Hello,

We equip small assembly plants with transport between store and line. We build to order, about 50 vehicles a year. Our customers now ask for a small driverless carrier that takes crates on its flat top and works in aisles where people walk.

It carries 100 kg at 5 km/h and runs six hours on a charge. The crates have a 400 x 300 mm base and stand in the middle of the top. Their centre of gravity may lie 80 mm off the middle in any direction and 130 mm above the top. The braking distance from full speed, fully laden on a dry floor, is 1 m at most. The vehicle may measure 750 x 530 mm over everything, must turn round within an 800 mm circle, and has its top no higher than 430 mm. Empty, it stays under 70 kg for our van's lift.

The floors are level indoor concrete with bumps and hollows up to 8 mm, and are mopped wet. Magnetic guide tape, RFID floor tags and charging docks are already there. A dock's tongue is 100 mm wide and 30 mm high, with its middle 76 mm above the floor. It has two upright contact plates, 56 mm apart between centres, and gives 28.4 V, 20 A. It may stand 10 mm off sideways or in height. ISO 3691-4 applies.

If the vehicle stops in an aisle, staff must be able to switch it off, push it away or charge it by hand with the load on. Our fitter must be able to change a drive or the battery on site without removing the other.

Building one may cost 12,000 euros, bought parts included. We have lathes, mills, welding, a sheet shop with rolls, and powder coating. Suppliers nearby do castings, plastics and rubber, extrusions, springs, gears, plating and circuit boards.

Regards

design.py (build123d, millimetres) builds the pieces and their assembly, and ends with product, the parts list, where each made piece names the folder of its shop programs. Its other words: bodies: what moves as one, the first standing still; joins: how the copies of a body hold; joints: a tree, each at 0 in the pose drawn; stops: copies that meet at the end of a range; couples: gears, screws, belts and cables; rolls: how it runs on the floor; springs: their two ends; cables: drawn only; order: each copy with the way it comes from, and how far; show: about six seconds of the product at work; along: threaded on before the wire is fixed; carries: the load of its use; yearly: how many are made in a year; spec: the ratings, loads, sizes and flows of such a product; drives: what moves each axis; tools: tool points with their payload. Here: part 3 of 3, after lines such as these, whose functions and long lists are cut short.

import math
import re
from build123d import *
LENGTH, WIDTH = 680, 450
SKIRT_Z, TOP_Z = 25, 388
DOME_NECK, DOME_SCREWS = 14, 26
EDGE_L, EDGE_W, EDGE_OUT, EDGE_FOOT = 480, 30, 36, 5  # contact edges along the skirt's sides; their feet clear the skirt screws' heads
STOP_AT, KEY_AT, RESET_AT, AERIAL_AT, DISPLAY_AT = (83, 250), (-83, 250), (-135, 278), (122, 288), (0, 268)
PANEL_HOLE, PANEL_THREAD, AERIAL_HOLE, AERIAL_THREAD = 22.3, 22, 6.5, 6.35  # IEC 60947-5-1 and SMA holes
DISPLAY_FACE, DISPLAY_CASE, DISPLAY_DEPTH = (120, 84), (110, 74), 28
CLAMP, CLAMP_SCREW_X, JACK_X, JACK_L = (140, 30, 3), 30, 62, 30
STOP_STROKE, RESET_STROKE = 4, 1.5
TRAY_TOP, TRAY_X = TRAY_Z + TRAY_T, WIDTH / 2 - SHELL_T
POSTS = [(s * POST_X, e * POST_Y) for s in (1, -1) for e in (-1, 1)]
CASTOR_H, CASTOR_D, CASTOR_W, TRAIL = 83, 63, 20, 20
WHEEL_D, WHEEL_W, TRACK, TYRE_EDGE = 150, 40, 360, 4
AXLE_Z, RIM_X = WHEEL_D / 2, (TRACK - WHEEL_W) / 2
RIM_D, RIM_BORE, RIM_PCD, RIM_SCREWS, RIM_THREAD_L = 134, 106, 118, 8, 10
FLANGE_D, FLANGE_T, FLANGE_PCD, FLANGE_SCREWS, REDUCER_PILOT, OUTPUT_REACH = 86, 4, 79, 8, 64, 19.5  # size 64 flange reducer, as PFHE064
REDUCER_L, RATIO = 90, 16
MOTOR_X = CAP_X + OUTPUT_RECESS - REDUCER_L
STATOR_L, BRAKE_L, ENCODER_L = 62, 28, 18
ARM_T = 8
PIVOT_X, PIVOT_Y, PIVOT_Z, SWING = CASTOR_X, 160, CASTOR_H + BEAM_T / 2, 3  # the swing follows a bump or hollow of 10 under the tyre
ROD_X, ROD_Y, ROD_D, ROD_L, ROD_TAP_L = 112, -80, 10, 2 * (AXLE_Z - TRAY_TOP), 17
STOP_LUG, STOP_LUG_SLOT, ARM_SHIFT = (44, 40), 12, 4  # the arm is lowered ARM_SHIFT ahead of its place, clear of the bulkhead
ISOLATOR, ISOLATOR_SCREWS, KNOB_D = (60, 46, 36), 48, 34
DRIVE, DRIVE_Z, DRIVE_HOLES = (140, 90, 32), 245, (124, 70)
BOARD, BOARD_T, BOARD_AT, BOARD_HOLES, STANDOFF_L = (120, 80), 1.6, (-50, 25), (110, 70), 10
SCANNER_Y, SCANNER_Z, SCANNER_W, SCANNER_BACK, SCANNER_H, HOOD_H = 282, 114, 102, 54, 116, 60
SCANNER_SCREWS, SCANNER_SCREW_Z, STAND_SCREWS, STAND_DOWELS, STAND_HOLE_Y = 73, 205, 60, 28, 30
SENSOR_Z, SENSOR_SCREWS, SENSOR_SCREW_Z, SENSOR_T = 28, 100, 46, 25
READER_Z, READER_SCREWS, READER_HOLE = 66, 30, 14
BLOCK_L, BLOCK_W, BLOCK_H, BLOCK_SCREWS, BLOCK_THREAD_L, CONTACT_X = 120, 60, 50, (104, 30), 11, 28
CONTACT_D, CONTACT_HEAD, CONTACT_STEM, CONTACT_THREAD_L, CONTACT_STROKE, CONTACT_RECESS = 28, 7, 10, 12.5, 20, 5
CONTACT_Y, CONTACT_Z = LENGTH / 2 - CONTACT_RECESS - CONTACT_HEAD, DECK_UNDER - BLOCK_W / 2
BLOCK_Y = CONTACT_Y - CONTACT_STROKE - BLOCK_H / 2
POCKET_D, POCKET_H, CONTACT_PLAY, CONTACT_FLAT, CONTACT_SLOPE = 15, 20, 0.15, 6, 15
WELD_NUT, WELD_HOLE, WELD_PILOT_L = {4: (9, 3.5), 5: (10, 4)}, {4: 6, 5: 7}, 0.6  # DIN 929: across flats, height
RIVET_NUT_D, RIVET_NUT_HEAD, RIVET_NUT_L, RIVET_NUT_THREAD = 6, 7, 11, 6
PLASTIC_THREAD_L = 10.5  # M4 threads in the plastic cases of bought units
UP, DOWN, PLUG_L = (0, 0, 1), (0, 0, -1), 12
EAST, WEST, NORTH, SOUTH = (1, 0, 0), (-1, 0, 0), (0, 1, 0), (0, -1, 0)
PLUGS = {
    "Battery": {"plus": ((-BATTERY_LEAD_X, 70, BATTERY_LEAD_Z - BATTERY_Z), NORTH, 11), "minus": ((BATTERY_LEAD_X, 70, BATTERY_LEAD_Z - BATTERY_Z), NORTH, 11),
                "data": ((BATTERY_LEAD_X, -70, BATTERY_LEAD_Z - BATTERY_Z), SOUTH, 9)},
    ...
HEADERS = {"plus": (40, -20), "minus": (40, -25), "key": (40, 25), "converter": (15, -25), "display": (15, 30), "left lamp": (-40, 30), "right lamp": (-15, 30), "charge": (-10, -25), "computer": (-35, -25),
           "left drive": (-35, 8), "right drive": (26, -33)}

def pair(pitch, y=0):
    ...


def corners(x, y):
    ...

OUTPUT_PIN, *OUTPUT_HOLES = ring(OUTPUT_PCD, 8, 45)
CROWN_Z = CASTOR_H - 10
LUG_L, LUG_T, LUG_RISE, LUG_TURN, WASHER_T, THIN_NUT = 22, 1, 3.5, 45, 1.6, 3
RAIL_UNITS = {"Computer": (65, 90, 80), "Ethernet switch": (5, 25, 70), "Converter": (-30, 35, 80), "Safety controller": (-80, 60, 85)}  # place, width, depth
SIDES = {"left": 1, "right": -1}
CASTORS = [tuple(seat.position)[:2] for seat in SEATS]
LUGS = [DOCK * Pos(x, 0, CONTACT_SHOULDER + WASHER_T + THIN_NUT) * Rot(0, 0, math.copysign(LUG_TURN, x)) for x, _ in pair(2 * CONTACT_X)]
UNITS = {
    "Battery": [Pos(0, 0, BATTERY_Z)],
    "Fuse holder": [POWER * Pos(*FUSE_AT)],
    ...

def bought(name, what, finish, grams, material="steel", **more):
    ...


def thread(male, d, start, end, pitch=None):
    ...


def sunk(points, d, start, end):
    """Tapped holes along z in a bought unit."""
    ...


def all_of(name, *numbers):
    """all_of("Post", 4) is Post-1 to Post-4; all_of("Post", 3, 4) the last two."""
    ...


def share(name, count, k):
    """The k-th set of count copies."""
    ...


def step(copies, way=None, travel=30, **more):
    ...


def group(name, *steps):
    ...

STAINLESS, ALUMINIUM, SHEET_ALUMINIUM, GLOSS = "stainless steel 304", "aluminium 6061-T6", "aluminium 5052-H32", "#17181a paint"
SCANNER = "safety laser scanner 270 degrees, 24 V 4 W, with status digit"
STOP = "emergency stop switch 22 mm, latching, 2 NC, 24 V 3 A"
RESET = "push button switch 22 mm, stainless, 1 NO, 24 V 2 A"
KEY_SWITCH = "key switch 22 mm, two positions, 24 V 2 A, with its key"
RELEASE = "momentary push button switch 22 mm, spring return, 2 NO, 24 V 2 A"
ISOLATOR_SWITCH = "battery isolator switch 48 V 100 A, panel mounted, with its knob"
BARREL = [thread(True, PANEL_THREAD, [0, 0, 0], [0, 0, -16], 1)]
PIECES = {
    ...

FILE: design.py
    **bought("Servo drive", "servo drive 24 V 12 A, 36 A peak, CANopen, separate logic supply, STO", "#33363a paint", 450, "aluminium", threads=sunk(corners(*DRIVE_HOLES), 4, 0, 8)),
    **bought("Computer", "fanless vehicle computer 24 V 15 W with gyro, radio, CAN and digital outputs", "#3c4046 paint", 800, "aluminium"),
    **bought("Ethernet switch", "Ethernet switch 24 V 2 W", "#7c8288 plastic", 130, "PC"),
    **bought("Converter", "DC converter 18-36 V to 24 V 100 W", "#b9bdc2 plastic", 350, "PC"),
    **bought("Safety controller", "safety controller 24 V 5 W, PL d, with speed monitoring on two sin/cos inputs, inputs for two contact edges, and two-pole safe outputs of 2 A for brakes and contactors", "#e8c418 plastic", 350, "PC"),
    **bought("Fuse holder", "fuse holder with MIDI fuse 50 A 32 V", "black plastic", 60, "PA6"),
    **bought("Fuse box", "fuse box with 80 A busbar and blade fuses of 25 A, 15 A and 7.5 A, 32 V", "black plastic", 110, "PA6"),
    **bought("Precharge resistor", "aluminium-housed resistor 22 ohm 50 W", "gold", 35, "aluminium"),
    **bought("Isolator", ISOLATOR_SWITCH, "black plastic", 155, "PA6", threads=sunk(pair(ISOLATOR_SCREWS), 4, 0, -PLASTIC_THREAD_L)),
    **bought("Isolator knob", ISOLATOR_SWITCH, "#b3261e plastic", 15, "PA6"),
    **bought("Brake release switch", RELEASE, "stainless steel", 30, threads=BARREL),
    **bought("Brake release button", RELEASE, "stainless steel", 6),
    **bought("Charge socket", "keyed panel socket 22 mm, 3 poles: plus, minus and an inhibit contact (NC) that the plug's leading pin opens; touch-proof, 30 V 20 A", "black plastic", 25, "PA6", threads=BARREL),
    **bought("Cable tie", "cable tie 4.8 wide", "black plastic", 0.5, "PA6", flexible=True),
    **bought("Contactor", "DC contactor 60 A, coil 24 V 4 W, with mirror contact", "#2b2b2d plastic", 190, "PA6"),
    **bought("Terminal block", "two-pole distribution block 80 A with a 25 A blade fuse for each drive", "#8a8f94 plastic", 90, "PA6"),
    **bought("Rail", "DIN rail EN 60715, 35 x 7.5", "zinc steel", 80),
    **bought("End clamp", "snap-on end clamp for DIN rail 35", "#8a8f94 plastic", 10, "PA6"),
    **bought("Scanner", SCANNER, "#e8c418 paint", 650, "aluminium", threads=[thread(False, 5, [x, SCANNER_BACK, z], [x, SCANNER_BACK - 10, z]) for x, z in pair(SCANNER_SCREWS, SCANNER_SCREW_Z - SCANNER_Z)]),
    **bought("Scanner hood", SCANNER, "#121214 plastic", 148, "PC"),
    **bought("Scanner digit", SCANNER, "#f0203c plastic", 2, "PC"),
    **bought("Edge rail", "aluminium clip rail 26 x 10 for the contact edge, 480 long, drilled", "aluminium", 124, "aluminium"),
    **bought("Contact edge", "safety contact edge 480 long, 36 high in its rail, sensitive to its ends, switches within 5 mm and gives 13 mm more", "black rubber", 300, "rubber EPDM"),
    **bought("Guide sensor", "magnetic guide sensor 24 V 1 W, CANopen", "#2b2b2d plastic", 180, "ABS", threads=sunk(pair(SENSOR_SCREWS, SENSOR_SCREW_Z), 4, 0, PLASTIC_THREAD_L)),
    **bought("Tag reader", "RFID tag reader 24 V 2 W, CANopen", "#2b2b2d plastic", 90, "ABS", threads=sunk(pair(READER_SCREWS, READER_Z), 4, 0, PLASTIC_THREAD_L)),
    **bought("Display", "touch display 4.3 inch, 24 V 5 W", "#e9e4e6 plastic", 260, "PC", threads=sunk(pair(2 * CLAMP_SCREW_X), 4, -DISPLAY_DEPTH, PLASTIC_THREAD_L - DISPLAY_DEPTH)),
    **bought("Dome lamp", "LED dome lamp 40 mm, 24 V 1 W", "#d5d7e0 plastic", 35, "PC", threads=sunk(pair(DOME_SCREWS), 4, 0, PLASTIC_THREAD_L)),
    **bought("Stop switch", STOP, "black plastic", 30, "PA6", threads=BARREL),
    **bought("Stop button", STOP, "#c8281e plastic", 8, "PA6"),
    **bought("Reset switch", RESET, "stainless steel", 30, threads=BARREL),
    **bought("Reset button", RESET, "stainless steel", 6),
    **bought("Key switch", KEY_SWITCH, "chrome", 45, "zinc", threads=BARREL),
    **bought("Key", KEY_SWITCH, "nickel", 22, "brass"),
    **bought("Key ring", "split key ring 20", "nickel", 1),
    **bought("Key tag", "key tag 30 x 11", "#27489c plastic", 1, "PP"),
    **bought("Panel nut", "panel nut M22 x 1", "black plastic", 2, "PA6", threads=[thread(False, PANEL_THREAD, [0, 0, 0], [0, 0, 4], 1)]),
    # The radio's aerial screws on this socket at the site, and is left off
    **bought("Aerial socket", "SMA bulkhead socket, 1/4-36", "gold", 5, "brass", threads=[thread(True, AERIAL_THREAD, [0, 0, 0], [0, 0, -10], 0.7)]),
    **bought("Aerial nut", "SMA nut 1/4-36", "gold", 0.6, "brass", threads=[thread(False, AERIAL_THREAD, [0, 0, 0], [0, 0, 2], 0.7)]),
    **bought("Ring terminal", "ring terminal M6, 6 mm2", "tin", 3, "copper"),
    **bought("Large grommet", "grommet for a 40 hole", "black rubber", 6, "rubber EPDM"),
    **bought("Small grommet", "grommet for a 24 hole", "black rubber", 3, "rubber EPDM"),
    **{name: {"bought": f"weld nut DIN 929 M{d}, A2", "finish": "stainless steel", "material": STAINLESS, "grams": grams,
              "threads": [thread(False, d, [0, 0, WELD_NUT[d][1]], [0, 0, -WELD_PILOT_L])]}
       for name, d, grams in (("Small weld nut", 4, 1.5), ("Large weld nut", 5, 2))},
    **bought("Rivet nut", "blind rivet nut M4 with small countersunk head, A2", "stainless steel", 1.3, STAINLESS, threads=sunk([(0, 0)], 4, RIVET_NUT_THREAD - RIVET_NUT_L, -RIVET_NUT_L)),
    "Cover screw": {"bought": "ISO10642 M4x12", "finish": "blackened steel"},
    "Skirt screw": {"bought": "ISO7380 M5x16", "finish": "stainless steel"},
    **{name: {"bought": size} for name, size in {
        "Load plate screw": "ISO10642 M6x12", "Castor screw": "ISO4762 M5x10", "Tray screw": "ISO7380 M6x16",
        "Tail castor screw": "ISO4762 M5x12", "Beam screw": "ISO4762 M6x35", "Mount screw": "ISO4762 M6x16", "Stop screw": "ISO7380 M6x16", "Isolator screw": "ISO7380 M4x12",
        "Axle screw": "ISO4762 M4x12", "Motor screw": "ISO4762 M5x16", "Rim screw": "ISO4762 M5x16", "Output screw": "ISO4762 M5x12",
        "Battery screw": "ISO4762 M5x10", "Drive screw": "ISO7380 M4x8", "Panel screw": "ISO7380 M4x16", "Plate screw": "ISO7380 M4x10", "Unit screw": "ISO4762 M4x8",
        "Board screw": "ISO4762 M3x6", "Scanner screw": "ISO4762 M5x16", "Bracket screw": "ISO4762 M5x16", "Hanger screw": "ISO7380 M4x10", "Jack screw": "ISO4017 M4x30",
        "Sensor screw": "ISO7380 M4x12", "Lamp screw": "ISO7380 M4x12", "Reader screw": "ISO7380 M4x12", "Display screw": "ISO7380 M4x12", "Block screw": "ISO7380 M4x12",
        "Contact nut": "ISO4035 M6", "Clinch nut": "CLINCH M4", "Standoff": "STANDOFF M3x10", "Dowel": "ISO2338 4x10", "Output dowel": "ISO2338 5x10", "Beam dowel": "ISO2338 4x30",
        "Pin clip": "DIN6799 9", "Flange O-ring": "ORING 52x1.5"}.items()},
}

BODIES, JOINS, JOINTS, STOPS, COUPLES, SPRINGS, DRIVES, WHEELS, ORDER, DRIVE_UNITS = {"frame": ["Base tray-1"]}, [], [], [], [], [], [], [], [], []

# The frame is TIG welded in a fixture, its nuts first. The ledges are tapped beforehand; castor bar and post caps are tapped, and the clevises reamed in line, afterwards.
# Every screw in metal goes in with medium-strength threadlocker, which the joins leave out
BULKHEADS, DECK_PLATES = ("Bulkhead-1", "Rear bulkhead-1"), ("Nose deck-1", "Tail deck-1")
CHEEK_PLATES, CLEVISES, HANGER_NUTS = all_of("Nose cheek", 2), all_of("Pivot clevis", 2), all_of("Small weld nut", 9, 10)
for k, (wall, deck, inward, on_deck) in enumerate(zip(BULKHEADS, DECK_PLATES, (NORTH, SOUTH), ([(HANGER_NUTS, UP), (CHEEK_PLATES, DOWN), (["Castor bar-1"], DOWN)], [])), 1):
    wall_nuts, on_deck = share("Small weld nut", 4, k), [(share("Large weld nut", 2, k + 2), DOWN), *on_deck]
    ledges = [*share("Battery ledge", 2, k), f"Battery ledge-{k + 4}"]
    JOINS += [[part, wall, "weld"] for part in (*wall_nuts, *ledges, deck, "Base tray-1")] + [[part, deck, "weld"] for parts, _ in on_deck for part in parts]
    ORDER += [group(f"bulkhead {k}", step(wall), step(wall_nuts, inward), step(ledges, inward)), group(f"deck {k}", step(deck), *[step(parts, way) for parts, way in on_deck])]
for k, (x, y) in enumerate(POSTS, 1):
    JOINS += [[f"Post-{k}", other, "weld"] for other in (f"Post cap-{k}", "Base tray-1", BULKHEADS[y > 0])]
JOINS += [[part, "Base tray-1", "weld"] for part in all_of("Large weld nut", 4) + CHEEK_PLATES + CLEVISES] + [[part, "Rear bulkhead-1", "weld"] for part in ("Service plate-1", *CLEVISES)]
JOINS += [[cheek, other, "weld"] for cheek in CHEEK_PLATES for other in ("Bulkhead-1", "Castor bar-1")]
JOINS += [[nut, f"Post-{post}", "crimp"] for nut, post in zip(all_of("Rivet nut", 8), (1, 2, 1, 2, 4, 3, 4, 3))]
ORDER += [step("Base tray-1"), step(share("Large weld nut", 2, 1), WEST), step(share("Large weld nut", 2, 2), EAST),
          step(all_of("Post", 4), UP), step(all_of("Post cap", 4), UP), step("@bulkhead 1", SOUTH), step("@bulkhead 2", NORTH),
          step("@deck 1", SOUTH), step(CLEVISES, NORTH), step("@deck 2", NORTH), step("Service plate-1", NORTH),
          step(share("Rivet nut", 4, 1), EAST), step(share("Rivet nut", 4, 2), WEST)]

for k, (side, s) in enumerate(SIDES.items(), 1):
    out, inward, arm, wheel, rotor = (s, 0, 0), (-s, 0, 0), f"{side} arm", f"{side} wheel", f"{side} rotor"
    bushes, dowels, output_screws = share("Pivot bush", 2, k), share("Beam dowel", 2, k), share("Output screw", len(OUTPUT_HOLES), k)
    motor = [f"Motor {part}-{k}" for part in ("stator", "brake", "encoder")]
    plate, lug, seat, beam, stub, rim, cap, rod, spring = (
        f"{name}-{k}" for name in ("Arm plate", "Stop lug", "Beam seat", "Castor beam", "Stub axle", "Wheel rim", "Drive cap", "Stop rod", "Rocker spring"))
    droop, bump = f"Buffer-{k}", f"Buffer-{k + 2}"
    BODIES[arm] = [plate, lug, seat, beam, stub, f"Dowel-{k}", f"Reducer case-{k}", f"Flange O-ring-{k}", f"Castor plate-{k + 2}", *bushes, *dowels, *motor,
                   *share("Axle screw", FLANGE_SCREWS, k), *[screw for name in ("Motor screw", "Mount screw", "Beam screw", "Tail castor screw") for screw in share(name, 4, k)]]
    BODIES[wheel] = [rim, cap, f"Tyre-{k}", f"Reducer output-{k}", f"Output dowel-{k}", *share("Rim screw", RIM_SCREWS, k), *output_screws]
    BODIES[rotor] = [f"Motor rotor-{k}", f"Reducer input-{k}"]
    JOINS += [[lug, plate, "weld"], [seat, plate, "weld"], [f"Dowel-{k}", plate, "press"], [f"Tyre-{k}", rim, "overmould"], [f"Output dowel-{k}", f"Reducer output-{k}", "press"],
              *[[part, beam, "press"] for part in bushes + dowels], [droop, rod, "press"], [bump, rod, "press"], *[[clip, f"Pivot pin-{k}", "snap"] for clip in share("Pin clip", 2, k)]]
    JOINTS += [{"name": arm, "type": "hinge", "on": "frame", "moves": arm, "at": [s * PIVOT_X, PIVOT_Y, PIVOT_Z], "axis": WEST, "range": [-SWING, SWING]},
               {"name": wheel, "type": "hinge", "on": arm, "moves": wheel, "at": [s * TRACK / 2, 0, AXLE_Z], "axis": EAST},
               {"name": rotor, "type": "hinge", "on": arm, "moves": rotor, "at": [s * (MOTOR_X - STATOR_L / 2), 0, AXLE_Z], "axis": EAST}]
    STOPS += [{"joint": arm, "at": -SWING, "between": [lug, droop]}, {"joint": arm, "at": SWING, "between": [lug, bump]}]
    SPRINGS += [{"copy": spring, "from": [arm, [s * ROD_X, ROD_Y, AXLE_Z + ARM_T / 2]], "to": ["frame", [s * ROD_X, ROD_Y, TRAY_TOP + ROD_L]]}]
    COUPLES += [{"follows": rotor, "drive": wheel, "ratio": RATIO, "between": [f"Reducer input-{k}", f"Reducer output-{k}"], "unit": True}]
    # 0.64 N m x 16 x 0.9 rated; the drive limits the peak; 177 rpm is 5 km/h.
    DRIVES += [{"joint": wheel, "by": [f"Motor stator-{k}", f"Motor rotor-{k}"], "rated": 9, "peak": 21, "speed": 1062, "brake": True}]
    WHEELS += [[wheel, f"Tyre-{k}"]]
    ORDER += [
        group(f"{side} plate", step(plate), step(lug, inward), step(seat, UP), step(f"Dowel-{k}", out)),
        group(f"{side} beam", step(beam), step(bushes[0], out), step(bushes[1], inward)),
        step(rod, UP), step(f"Tray screw-{k}", DOWN), step(droop, UP, 100), step(f"@{side} plate", path=[[0, -ARM_SHIFT, 0], [0, 0, 380]]),
        step(f"@{side} beam", NORTH, 110), step(f"Pivot pin-{k}", out, 90), step(share("Pin clip", 2, k), NORTH), step(dowels, UP, 40), step(share("Beam screw", 4, k), UP, 40),
        step(bump, UP, 40), step(spring, UP, 50), step(f"Stop washer-{k}", UP), step(f"Stop screw-{k}", UP)]
    # Cup, reducer and motor go in from the side as one unit, with battery and panels in place, and come out the same way: wheel, four screws, four plugs.
    DRIVE_UNITS += [
        group(f"{side} hub", step(rim), step(f"Tyre-{k}", in_place="poured"), step(cap, out), step(share("Rim screw", RIM_SCREWS, k), out)),
        group(f"{side} drive", step(stub), step([f"Reducer {part}-{k}" for part in ("case", "input", "output")], inward, 80), step(share("Axle screw", FLANGE_SCREWS, k), inward, 70),
              step(f"Output dowel-{k}", out), step(f"Flange O-ring-{k}", inward), step([*motor, f"Motor rotor-{k}"], inward, 40), step(share("Motor screw", 4, k), inward)),
        step(f"@{side} drive", out, 230), step(share("Mount screw", 4, k), out, 60), step(f"@{side} hub", out, 80), step(output_screws, out)]

CASTOR_SCREWS = all_of("Castor screw", 8) + all_of("Tail castor screw", 8)
for k, ((x, y), on) in enumerate(zip(CASTORS, ("frame", "frame", "left arm", "right arm")), 1):
    BODIES |= {f"castor {k} fork": [f"Castor fork-{k}"], f"castor {k} wheel": [f"Castor wheel-{k}"]}
    JOINTS += [{"name": f"castor {k} swivel", "type": "hinge", "on": on, "moves": f"castor {k} fork", "at": [x, y, CROWN_Z], "axis": UP},
               {"name": f"castor {k} wheel", "type": "hinge", "on": f"castor {k} fork", "moves": f"castor {k} wheel", "at": [x, y + TRAIL, CASTOR_D / 2], "axis": EAST}]
    WHEELS += [[f"castor {k} wheel", f"Castor wheel-{k}"]]
    ORDER += [step([f"Castor plate-{k}", f"Castor fork-{k}", f"Castor wheel-{k}"], DOWN, 80), step(CASTOR_SCREWS[4 * k - 4:4 * k], DOWN, 110)]

for k, (x, _) in enumerate(pair(2 * CONTACT_X), 1):
    name, nuts = f"contact {k}", [f"Contact nut-{k}", f"Contact nut-{k + 2}"]
    BODIES[name] = [f"Charging contact-{k}", f"Contact washer-{k}", f"Ring terminal-{k}", *nuts]
    JOINTS += [{"name": name, "type": "slide", "on": "frame", "moves": name, "at": [x, BLOCK_Y - BLOCK_H / 2, CONTACT_Z], "axis": SOUTH, "range": [0, CONTACT_STROKE]}]
    STOPS += [{"joint": name, "at": 0, "between": [f"Contact washer-{k}", "Contact block-1"]}, {"joint": name, "at": CONTACT_STROKE, "between": [f"Charging contact-{k}", "Contact block-1"]}]
    SPRINGS += [{"copy": f"Contact spring-{k}", "from": [name, [x, CONTACT_Y, CONTACT_Z]], "to": ["frame", [x, CONTACT_Y - CONTACT_STROKE - POCKET_H, CONTACT_Z]]}]

BODIES |= {"stop button": ["Stop button-1"], "reset button": ["Reset button-1"], "key": ["Key-1", "Key ring-1", "Key tag-1"],
           "isolator": ["Isolator knob-1"], "brake release": ["Brake release button-1"]}
JOINTS += [
    {"name": "stop button", "type": "slide", "on": "frame", "moves": "stop button", "at": [*STOP_AT, TOP_Z], "axis": DOWN, "range": [0, STOP_STROKE], "holds_by": ["Stop button-1", "Stop switch-1"]},
    {"name": "reset button", "type": "slide", "on": "frame", "moves": "reset button", "at": [*RESET_AT, TOP_Z], "axis": DOWN, "range": [0, RESET_STROKE]},
    {"name": "key", "type": "hinge", "on": "frame", "moves": "key", "at": [*KEY_AT, TOP_Z], "axis": UP, "range": [-90, 0], "holds_by": ["Key-1", "Key switch-1"]},
    {"name": "isolator", "type": "hinge", "on": "frame", "moves": "isolator", "at": list(UNITS["Isolator"][0].position), "axis": WEST, "range": [0, 90],
     "holds_by": ["Isolator knob-1", "Isolator-1"]},
    {"name": "brake release", "type": "slide", "on": "frame", "moves": "brake release", "at": list(UNITS["Brake release switch"][0].position), "axis": EAST, "range": [0, RESET_STROKE]}]
ON_RAIL = [f"{unit}-1" for unit in RAIL_UNITS] + all_of("End clamp", 2)
JOINS += [["Key ring-1", "Key-1", "linked"], ["Key tag-1", "Key ring-1", "linked"], ["Battery pad-1", "Battery strap-1", "glue"],
          *[[dowel, f"Scanner bracket-{k}", "press"] for k in (1, 2) for dowel in share("Dowel", 2, k + 1)], *[[unit, "Rail-1", "snap"] for unit in ON_RAIL],
          *[[f"Contact edge-{k}", f"Edge rail-{k}", "snap"] for k in (1, 2)],
          *[[nut, "Display clamp-1", "press"] for nut in all_of("Clinch nut", 17, 18)],
          *[[nut, "Control plate-1", "press"] for nut in all_of("Clinch nut", 2)],
          *[[part, "Power plate-1", "press"] for part in all_of("Clinch nut", 3, 16) + all_of("Standoff", 4)],
          *[[grommet, wall, "snap"] for k, wall in enumerate(BULKHEADS, 1) for grommet in share("Large grommet", 4, k) + share("Small grommet", 2, k)],
          *[[f"Small grommet-{k + 4}", deck, "snap"] for k, deck in enumerate(DECK_PLATES, 1)],
          *[[tie, sheet, "tie"] for tie, sheet in zip(all_of("Cable tie", 8), (*DECK_PLATES, *["Battery tray-1"] * 6))]]
ORDER += [
    step(share("Large grommet", 4, 1) + share("Small grommet", 2, 1), SOUTH), step(share("Large grommet", 4, 2) + share("Small grommet", 2, 2), NORTH),
    step(all_of("Small grommet", 5, 6), UP),
    step(["Isolator-1", "Isolator knob-1"], EAST, 40), step(all_of("Isolator screw", 2), WEST),
    step(["Brake release switch-1", "Brake release button-1"], WEST, 70), step("Charge socket-1", WEST, 70), step(all_of("Panel nut", 4, 5), EAST, 50),
    group("tag reader", step("Floor bracket-1"), step("Tag reader-1", SOUTH), step(all_of("Reader screw", 2), NORTH)),
    group("contacts", step("Contact block-1"), step(all_of("Contact spring", 2), NORTH), step(all_of("Charging contact", 2), NORTH, 90),
          step(all_of("Contact washer", 2), SOUTH), step(all_of("Contact nut", 2), SOUTH), step(all_of("Ring terminal", 2), SOUTH), step(all_of("Contact nut", 3, 4), SOUTH)),
    step("@tag reader", DOWN, 90), step(all_of("Hanger screw", 2), DOWN), step("Guide sensor-1", DOWN), step(all_of("Sensor screw", 2), SOUTH),
    step("@contacts", DOWN, 80), step(all_of("Block screw", 4), UP),
    step("Battery tray-1", UP, 260), step(all_of("Battery screw", 4), UP), step(all_of("Cable tie", 8), in_place="tied")]
for k, (out, inward) in enumerate(((SOUTH, NORTH), (NORTH, SOUTH)), 1):
    ORDER += [group(f"scanner {k}", step(f"Scanner bracket-{k}"), step(share("Dowel", 2, k + 1), DOWN),
                    step([f"Scanner-{k}", f"Scanner hood-{k}", f"Scanner digit-{k}"], out), step(share("Scanner screw", 2, k), inward)),
              step(f"@scanner {k}", UP), step(share("Bracket screw", 2, k), UP)]
ORDER += [
    group("controls", step("Control plate-1"), step(all_of("Clinch nut", 2), NORTH), step("Rail-1", SOUTH), step(all_of("Unit screw", 2), SOUTH),
          step(ON_RAIL[:-2], SOUTH), step(ON_RAIL[-2:], SOUTH)),
    group("power", step("Power plate-1"), step(all_of("Clinch nut", 3, 16) + all_of("Standoff", 4), SOUTH),
          step(["Fuse holder-1", "Fuse box-1", "Precharge resistor-1", "Terminal block-1", *all_of("Contactor", 3)], NORTH), step(all_of("Unit screw", 3, 16), NORTH),
          step("Power board-1", NORTH), step(all_of("Board screw", 4), NORTH)),
    step("@controls", SOUTH), step(share("Plate screw", 4, 1), SOUTH), step("@power", NORTH), step(share("Plate screw", 4, 2), NORTH)]
for k, (side, s) in enumerate(SIDES.items(), 1):
    out, inward = (s, 0, 0), (-s, 0, 0)
    ORDER += [group(f"{side} panel", step(f"Side panel-{k}"), step(f"Servo drive-{k}", inward), step(share("Drive screw", 4, k), out),
                    step(f"Dome lamp-{k}", out, 40), step(share("Lamp screw", 2, k), inward)),
              step(f"@{side} panel", out, 60), step(share("Panel screw", 4, k), out)]
# The cover is laid on and plugged in while both ends are open; the shells then slide in under it, and come off the same way for service.
ORDER += [
    step("Load plate-1", UP), step(all_of("Load plate screw", 4), UP),
    group("strap", step("Battery strap-1"), step("Battery pad-1", DOWN)),
    step("Battery-1", UP, 240), step("@strap", UP, 60), step(all_of("Battery screw", 5, 6), UP, 50), *DRIVE_UNITS,
    group("key", step(["Key switch-1", "Key-1"]), step("Key tag-1", UP), step("Key ring-1", in_place="opened")),
    group("clamp", step("Display clamp-1"), step(all_of("Clinch nut", 17, 18), UP)),
    group("top", step("Top cover-1"), step(["Stop switch-1", "Stop button-1"], UP, 60), step(["Reset switch-1", "Reset button-1"], UP, 50), step("@key", UP, 60), step("Aerial socket-1", UP),
          step(all_of("Panel nut", 3) + ["Aerial nut-1"], DOWN, 50),
          step("Display-1", UP, 50), step("@clamp", DOWN, 40), step(all_of("Display screw", 2), DOWN), step(all_of("Jack screw", 2), DOWN, 40)),
    step("@top", UP, 70), step("Front shell-1", SOUTH, 360), step("Rear shell-1", NORTH, 360),
    *[step(parts, way) for k, way in enumerate((EAST, WEST), 1) for parts in (f"Edge rail-{k}", share("Skirt screw", 2, k), f"Contact edge-{k}")],
    step(all_of("Cover screw", 8), UP)]


def port(copy, name):
    """Where a lead leaves a copy's plug, and which way."""
    unit, _, number = copy.rpartition("-")
    if unit == "Ring terminal":
        place, spot, way = LUGS[int(number) - 1], Vector(0, -LUG_L, LUG_RISE), SOUTH
    elif unit == "Power board":
        place, spot, way = UNITS[unit][0], Vector(*HEADERS[name], BOARD_T), UP
    else:
        place, (spot, way, _) = UNITS[unit][int(number) - 1], PLUGS[unit][name]
        spot = Vector(spot) + Vector(way) * PLUG_L
    start = (place * Pos(spot)).position
    return start, (place * Pos(spot + Vector(way))).position - start


def lead(d, colour, source, target, route, loose=0):
    """A cable from plug to plug. Each word of the route is a straight run: "z215" goes to z = 215, a bare letter to the far plug's own
    coordinate. Corners are bent at 3.5 diameters where the runs allow; the first loose points are left out, as the loop between a moving end and its tie."""
    (start, leaves), (end, arrives) = port(*source), port(*target)
    spots = [start]
    for run in route.split():
        to = list(spots[-1])
        for letter, number in re.findall(r"([xyz])([-.\d]*)", run):
            axis = "xyz".index(letter)
            to[axis] = float(number or list(end)[axis])
        spots.append(Vector(to))
    points = []
    for k, (a, b, c) in enumerate(zip(spots, spots[1:], spots[2:])):
        r = min(3.5 * d, (b - a).length / (2 if k else 1), (c - b).length / (2 if k + 3 < len(spots) else 1))
        points += [(b - (b - a).normalized() * r, (b - a).normalized()), (b + (c - b).normalized() * r, (c - b).normalized())]
    points = [p for p, (before, _) in zip(points, [(start, leaves)] + points) if min((p[0] - before).length, (p[0] - end).length) > 1]
    body = next((name for name, copies in BODIES.items() if source[0] in copies), "frame")
    through = [(body, start, leaves), *[("frame", *p) for p in points[loose:]], ("frame", end, -arrives)]
    return {"d": d, "finish": f"{colour} plastic", "through": [[on, [round(v, 2) for v in spot], [round(v, 3) for v in way]] for on, spot, way in through]}


# Rails
#   Battery, 25.6 V (20 to 29), 80 A peak: 10 mm2 through the 50 A fuse and the isolator to the fuse box, where each thinner lead has its own fuse.
#   Drives, 25.6 V, 2 x 12 A, 2 x 27 A peak: through contactors 1 and 2 in series to the terminal block, then by a 25 A fuse and 2 x 2.5 mm2 to each servo drive.
#     Contactor 1 closes first; the resistor across contactor 2 (6 mm2) charges the drives, and contactor 2 follows 0.3 s later.
#   Control, 25.6 V, 3.1 A: 1 mm2 from the 7.5 A fuse to the power board; the key works its relay. Fused there: converter 4 A, drives' logic 1 A, display 1 A, signals 1 A.
#   Logic, 24 V, 2.3 A of 4.2: from the converter to computer, Ethernet switch and safety controller, which feeds scanners, contactors 1 and 2 and both brakes (0.3 A each).
#   Dock, 28.4 V, 20 A: 6 mm2 from the two contacts through contactor 3 to the 25 A fuse; the plus contact is dead unless it is closed.
#     The robot turns on its tag and creeps back, led by the rear scanner, until the dock's tongue (100 x 30, two upright plates, 76 above the floor) has pressed both contacts in by 10 of their 20.
#     Nothing passes under the robot; the tongue may stand 13 too high or low and 15 to either side.
#   Charge socket, 28.4 V, 10 A: 2.5 mm2 straight to the 15 A fuse. A hand charger there wakes a flat pack with the key off.
# Drivers and inputs
#   Motor, each side: its servo drive's power stage, by the orange cable (4 x 1.5).
#   Brake, each side: a safe output of the safety controller, which switches both poles, by a yellow cable of its own. Nothing else feeds a brake:
#     stop button, scanners, contact edges, key, isolator or a broken lead close it, whatever the drives do.
#   Encoder, each side: the drive's 5 V feedback input, by the green cable; its second, sin/cos output goes straight to the safety controller, by a yellow one.
#     The drives' logic hangs on the power board, ahead of the contactors, so encoders and CAN stay alive through a stop.
#   Both scanners, stop button and brake release (two channels each), reset button, both contact edges, the charge socket's inhibit contact and the mirror contacts of contactors 1 and 2:
#     inputs of the safety controller, by the yellow cables.
#   Contactors 1 and 2 and both drives' safe torque off: outputs of the safety controller, which also limits backing to 0.3 m/s, curves to 0.5 m/s2 sideways and every turn, on the spot or in a curve, to 0.25 rad/s.
#     On any stop the drives brake at 1.3 m/s2 under its watch (SS1); at standstill, or as soon as a wheel leaves that ramp, it takes their torque away and closes both brakes.
#     The stop button then opens the contactors too. A pressed contact edge takes the torque away and closes both brakes at once.
#   Brake release: hold to run. It counts only with the key on, the stop button out and 2 s of standstill; the controller then opens the contactors and frees the brakes,
#     and closes them when the button is let go, the stop button is pressed, the key is turned off or a wheel passes 0.3 m/s. Pressed under way, it gives a stop.
#   Inhibit: a charger's plug in the socket, or a broken lead, keeps contactors 1 and 2 open and the torque off; travel needs the plug out and a reset.
#   Drives, battery, guide sensor and tag reader: the computer's CAN ports, by the purple cables, which also feed the two sensors.
#   Lamps, buzzer and contactor 3: transistors on the power board, from four outputs of the computer. Display: Ethernet. There is no fan.
CABLES = [
    # Battery to drives
    lead(6, "red", ("Battery-1", "plus"), ("Fuse holder-1", "in"), "y175 xz y"),
    lead(6, "red", ("Fuse holder-1", "out"), ("Isolator-1", "in"), "y z235 x-125 z x"),
    lead(6, "red", ("Isolator-1", "out"), ("Fuse box-1", "in"), "x-125 z340 x z y"),
    lead(6, "red", ("Fuse box-1", "out"), ("Contactor-1", "in"), "y210 xz y"),
    lead(6, "red", ("Contactor-1", "out"), ("Contactor-2", "in"), "y200 x y"),
    lead(6, "red", ("Contactor-2", "out"), ("Terminal block-1", "plus"), "y205 xz y"),
    lead(5, "red", ("Contactor-2", "in tap"), ("Precharge resistor-1", "in"), "y200 xz y"),
    lead(5, "red", ("Precharge resistor-1", "out"), ("Contactor-2", "out tap"), "y200 xz y"),
    lead(6, "black", ("Battery-1", "minus"), ("Terminal block-1", "minus"), "y185 xz y"),
    lead(8, "black", ("Terminal block-1", "left"), ("Servo drive-1", "supply"), "y210 x152z216 y85 x143yz x"),
    lead(8, "black", ("Terminal block-1", "right"), ("Servo drive-2", "supply"), "y210 x-152z216 y85 x-143yz x"),
    # Motors
    lead(8, "orange", ("Motor stator-1", "power"), ("Servo drive-1", "motor"), "x114.5 z176 z x", loose=2),
    lead(8, "orange", ("Motor stator-2", "power"), ("Servo drive-2", "motor"), "x-114.5 z176 z x", loose=2),
    lead(5, "green", ("Motor encoder-1", "signal"), ("Servo drive-1", "encoder"), "x114.5 z x", loose=1),
    lead(5, "green", ("Motor encoder-2", "signal"), ("Servo drive-2", "encoder"), "x-114.5 z x", loose=1),
    # Charging
    lead(5, "red", ("Ring terminal-2", "lead"), ("Contactor-3", "in"), "x62z42 y195 x2.5z101 y141 z175 xy198 z y", loose=3),
    lead(5, "black", ("Ring terminal-1", "lead"), ("Terminal block-1", "charge"), "x-62z42 y195 x-2.5z101 y141 z178 y187 xz y", loose=3),
    lead(5, "red", ("Contactor-3", "out"), ("Fuse box-1", "dock"), "y205 xz y"),
    lead(4, "red", ("Charge socket-1", "plus"), ("Fuse box-1", "socket"), "x-125 y185 x y z"),
    lead(4, "black", ("Charge socket-1", "minus"), ("Terminal block-1", "socket"), "x-115 y185 z180 y x z"),
    lead(4, "grey", ("Power board-1", "charge"), ("Contactor-3", "coil"), "y195 xz y"),
    # Control supply
    lead(2.5, "red", ("Fuse box-1", "control"), ("Power board-1", "plus"), "z335 y155 x-5 z x y"),
    lead(2.5, "black", ("Terminal block-1", "control"), ("Power board-1", "minus"), "y175 xz y"),
    lead(4, "grey", ("Power board-1", "key"), ("Key switch-1", "contacts"), "y x-115 z280 x z"),
    lead(4, "grey", ("Power board-1", "left drive"), ("Servo drive-1", "logic"), "y165 z250 x150 z225 y100 z y x"),
    lead(4, "grey", ("Power board-1", "right drive"), ("Servo drive-2", "logic"), "y160 x-155 z300 y z x"),
    lead(5, "grey", ("Power board-1", "converter"), ("Converter-1", "in"), "y200 x165 z210 y-205 x y z"),
    lead(4, "grey", ("Power board-1", "display"), ("Display-1", "supply"), "y215 x0 y x z"),
    lead(4, "grey", ("Power board-1", "left lamp"), ("Dome lamp-1", "supply"), "y145 x155 y105 z365 y z x"),
    lead(4, "grey", ("Power board-1", "right lamp"), ("Dome lamp-2", "supply"), "y145 z345 x-170 z305 y z x"),
    lead(4, "grey", ("Converter-1", "computer"), ("Computer-1", "supply"), "y-244 xz y"),
    lead(4, "grey", ("Converter-1", "switch"), ("Ethernet switch-1", "supply"), "y-235 x y"),
    lead(4, "grey", ("Converter-1", "safety"), ("Safety controller-1", "supply"), "y-240 x y"),
    # Stop circuit
    lead(5, "yellow", ("Scanner-1", "system"), ("Safety controller-1", "scanner"), "x z y"),
    lead(5, "yellow", ("Scanner-2", "system"), ("Safety controller-1", "rear scanner"), "x150 z300 y x180 z200 x z"),
    lead(4, "yellow", ("Contact edge-1", "signal"), ("Safety controller-1", "left edge"), "x195 y-128 z y-265 x y"),
    lead(4, "yellow", ("Contact edge-2", "signal"), ("Safety controller-1", "right edge"), "x-195 y-128 z y-265 x y"),
    lead(4, "yellow", ("Stop switch-1", "contacts"), ("Safety controller-1", "stop"), "z310 x150 y-250 z280 x z y"),
    lead(4, "yellow", ("Reset switch-1", "contacts"), ("Safety controller-1", "reset"), "z335 x-185 z x-155 y-240 x y"),
    lead(4, "yellow", ("Safety controller-1", "first"), ("Contactor-1", "coil"), "z x-160 y195 z185 x z y"),
    lead(4, "yellow", ("Safety controller-1", "second"), ("Contactor-2", "coil"), "z x-170 y200 z180 x z y"),
    lead(4, "yellow", ("Safety controller-1", "left"), ("Servo drive-1", "enable"), "z220 x-38y-180 x150 y z x"),
    lead(4, "yellow", ("Safety controller-1", "right"), ("Servo drive-2", "enable"), "z220 x-155 y-50 z y x"),
    lead(4, "yellow", ("Motor brake-1", "coil"), ("Safety controller-1", "left brake"), "z135 y-42.5 x114.5 z232 y-72 x159 y-160 x135 x100z202 x-35 xy z", loose=2),
    lead(4, "yellow", ("Motor brake-2", "coil"), ("Safety controller-1", "right brake"), "z135 y-42.5 x-114.5 z232 y-72 x-159 y-140 x-125 z198 xy z", loose=2),
    lead(4, "yellow", ("Motor encoder-1", "safe"), ("Safety controller-1", "left speed"), "z135 y-47.5 x114.5 z226 y-78 x166 y-160 x138 x103z196 x-55 xy z", loose=2),
    lead(4, "yellow", ("Motor encoder-2", "safe"), ("Safety controller-1", "right speed"), "z135 y-47.5 x-114.5 z226 y-78 x-166 y-180 x-125 z195 xy z", loose=2),
    lead(4, "yellow", ("Brake release switch-1", "contacts"), ("Safety controller-1", "release"), "x-148 z308 y z366 x z"),
    lead(3, "yellow", ("Charge socket-1", "inhibit"), ("Safety controller-1", "inhibit"), "x-149 z313 y z366 x z"),
    # Data
    lead(4, "purple", ("Computer-1", "left"), ("Servo drive-1", "can"), "z210 x155 y-45 z y x"),
    lead(4, "purple", ("Computer-1", "right"), ("Servo drive-2", "can"), "z210 y-160 x-150 z300 y z x"),
    lead(4, "purple", ("Battery-1", "data"), ("Computer-1", "battery"), "y-235 x95 z x y"),
    lead(4, "purple", ("Guide sensor-1", "bus"), ("Computer-1", "guide"), "y-207 x-2.5z101 y-141 z190 xy z"),
    lead(4, "purple", ("Tag reader-1", "bus"), ("Computer-1", "tags"), "y-215 x2.5z101 y-141 z175 xy z"),
    lead(5, "grey", ("Computer-1", "board"), ("Power board-1", "computer"), "z215 x160 y165 z x y"),
    lead(5, "green", ("Ethernet switch-1", "computer"), ("Computer-1", "lan"), "y-239 x y"),
    lead(5, "green", ("Ethernet switch-1", "safety"), ("Safety controller-1", "lan"), "y-244 x y"),
    lead(5, "green", ("Ethernet switch-1", "display"), ("Display-1", "lan"), "z370 x-155 z315 y x z"),
    lead(2.5, "black", ("Computer-1", "aerial"), ("Aerial socket-1", "coax"), "y-230 x160 y-125 z305 y x z"),
]

product = {
    "name": "Compact collaborative AGV",
    "yearly": 50,
    "pieces": PIECES,
    "bodies": BODIES,
    "joins": JOINS,
    "joints": JOINTS,
    "stops": STOPS,
    "couples": COUPLES,
    "springs": SPRINGS,
    "drives": DRIVES,
    "tools": [{"on": "Top cover-1", "at": [0, 0, TOP_Z], "payload_kg": 100}],
    "carries": [{"on": ["Top cover-1"], "newtons": 981}],
    "rolls": {"along": SOUTH, "wheels": WHEELS},
    "cables": CABLES,
    "order": ORDER,
    "show": [{"light": True, "move": {"roll": 700}, "seconds": 2},
             {"move": {"roll": 620, **{f"castor {k} swivel": 180 for k in range(1, 5)}}, "seconds": 0.8},
             {"move": {"roll": 20}, "seconds": 2.4},
             {"move": {"roll": 20 - CONTACT_STROKE / 2, "contact 1": CONTACT_STROKE / 2, "contact 2": CONTACT_STROKE / 2}, "seconds": 0.6},
             {"move": {"stop button": STOP_STROKE}, "seconds": 0.3}],
    "spec": {"size": [WIDTH + 2 * EDGE_OUT, LENGTH, None], "grams": 67000, "volts": 25.6, "watts": 120, "run_hours": 6},
}
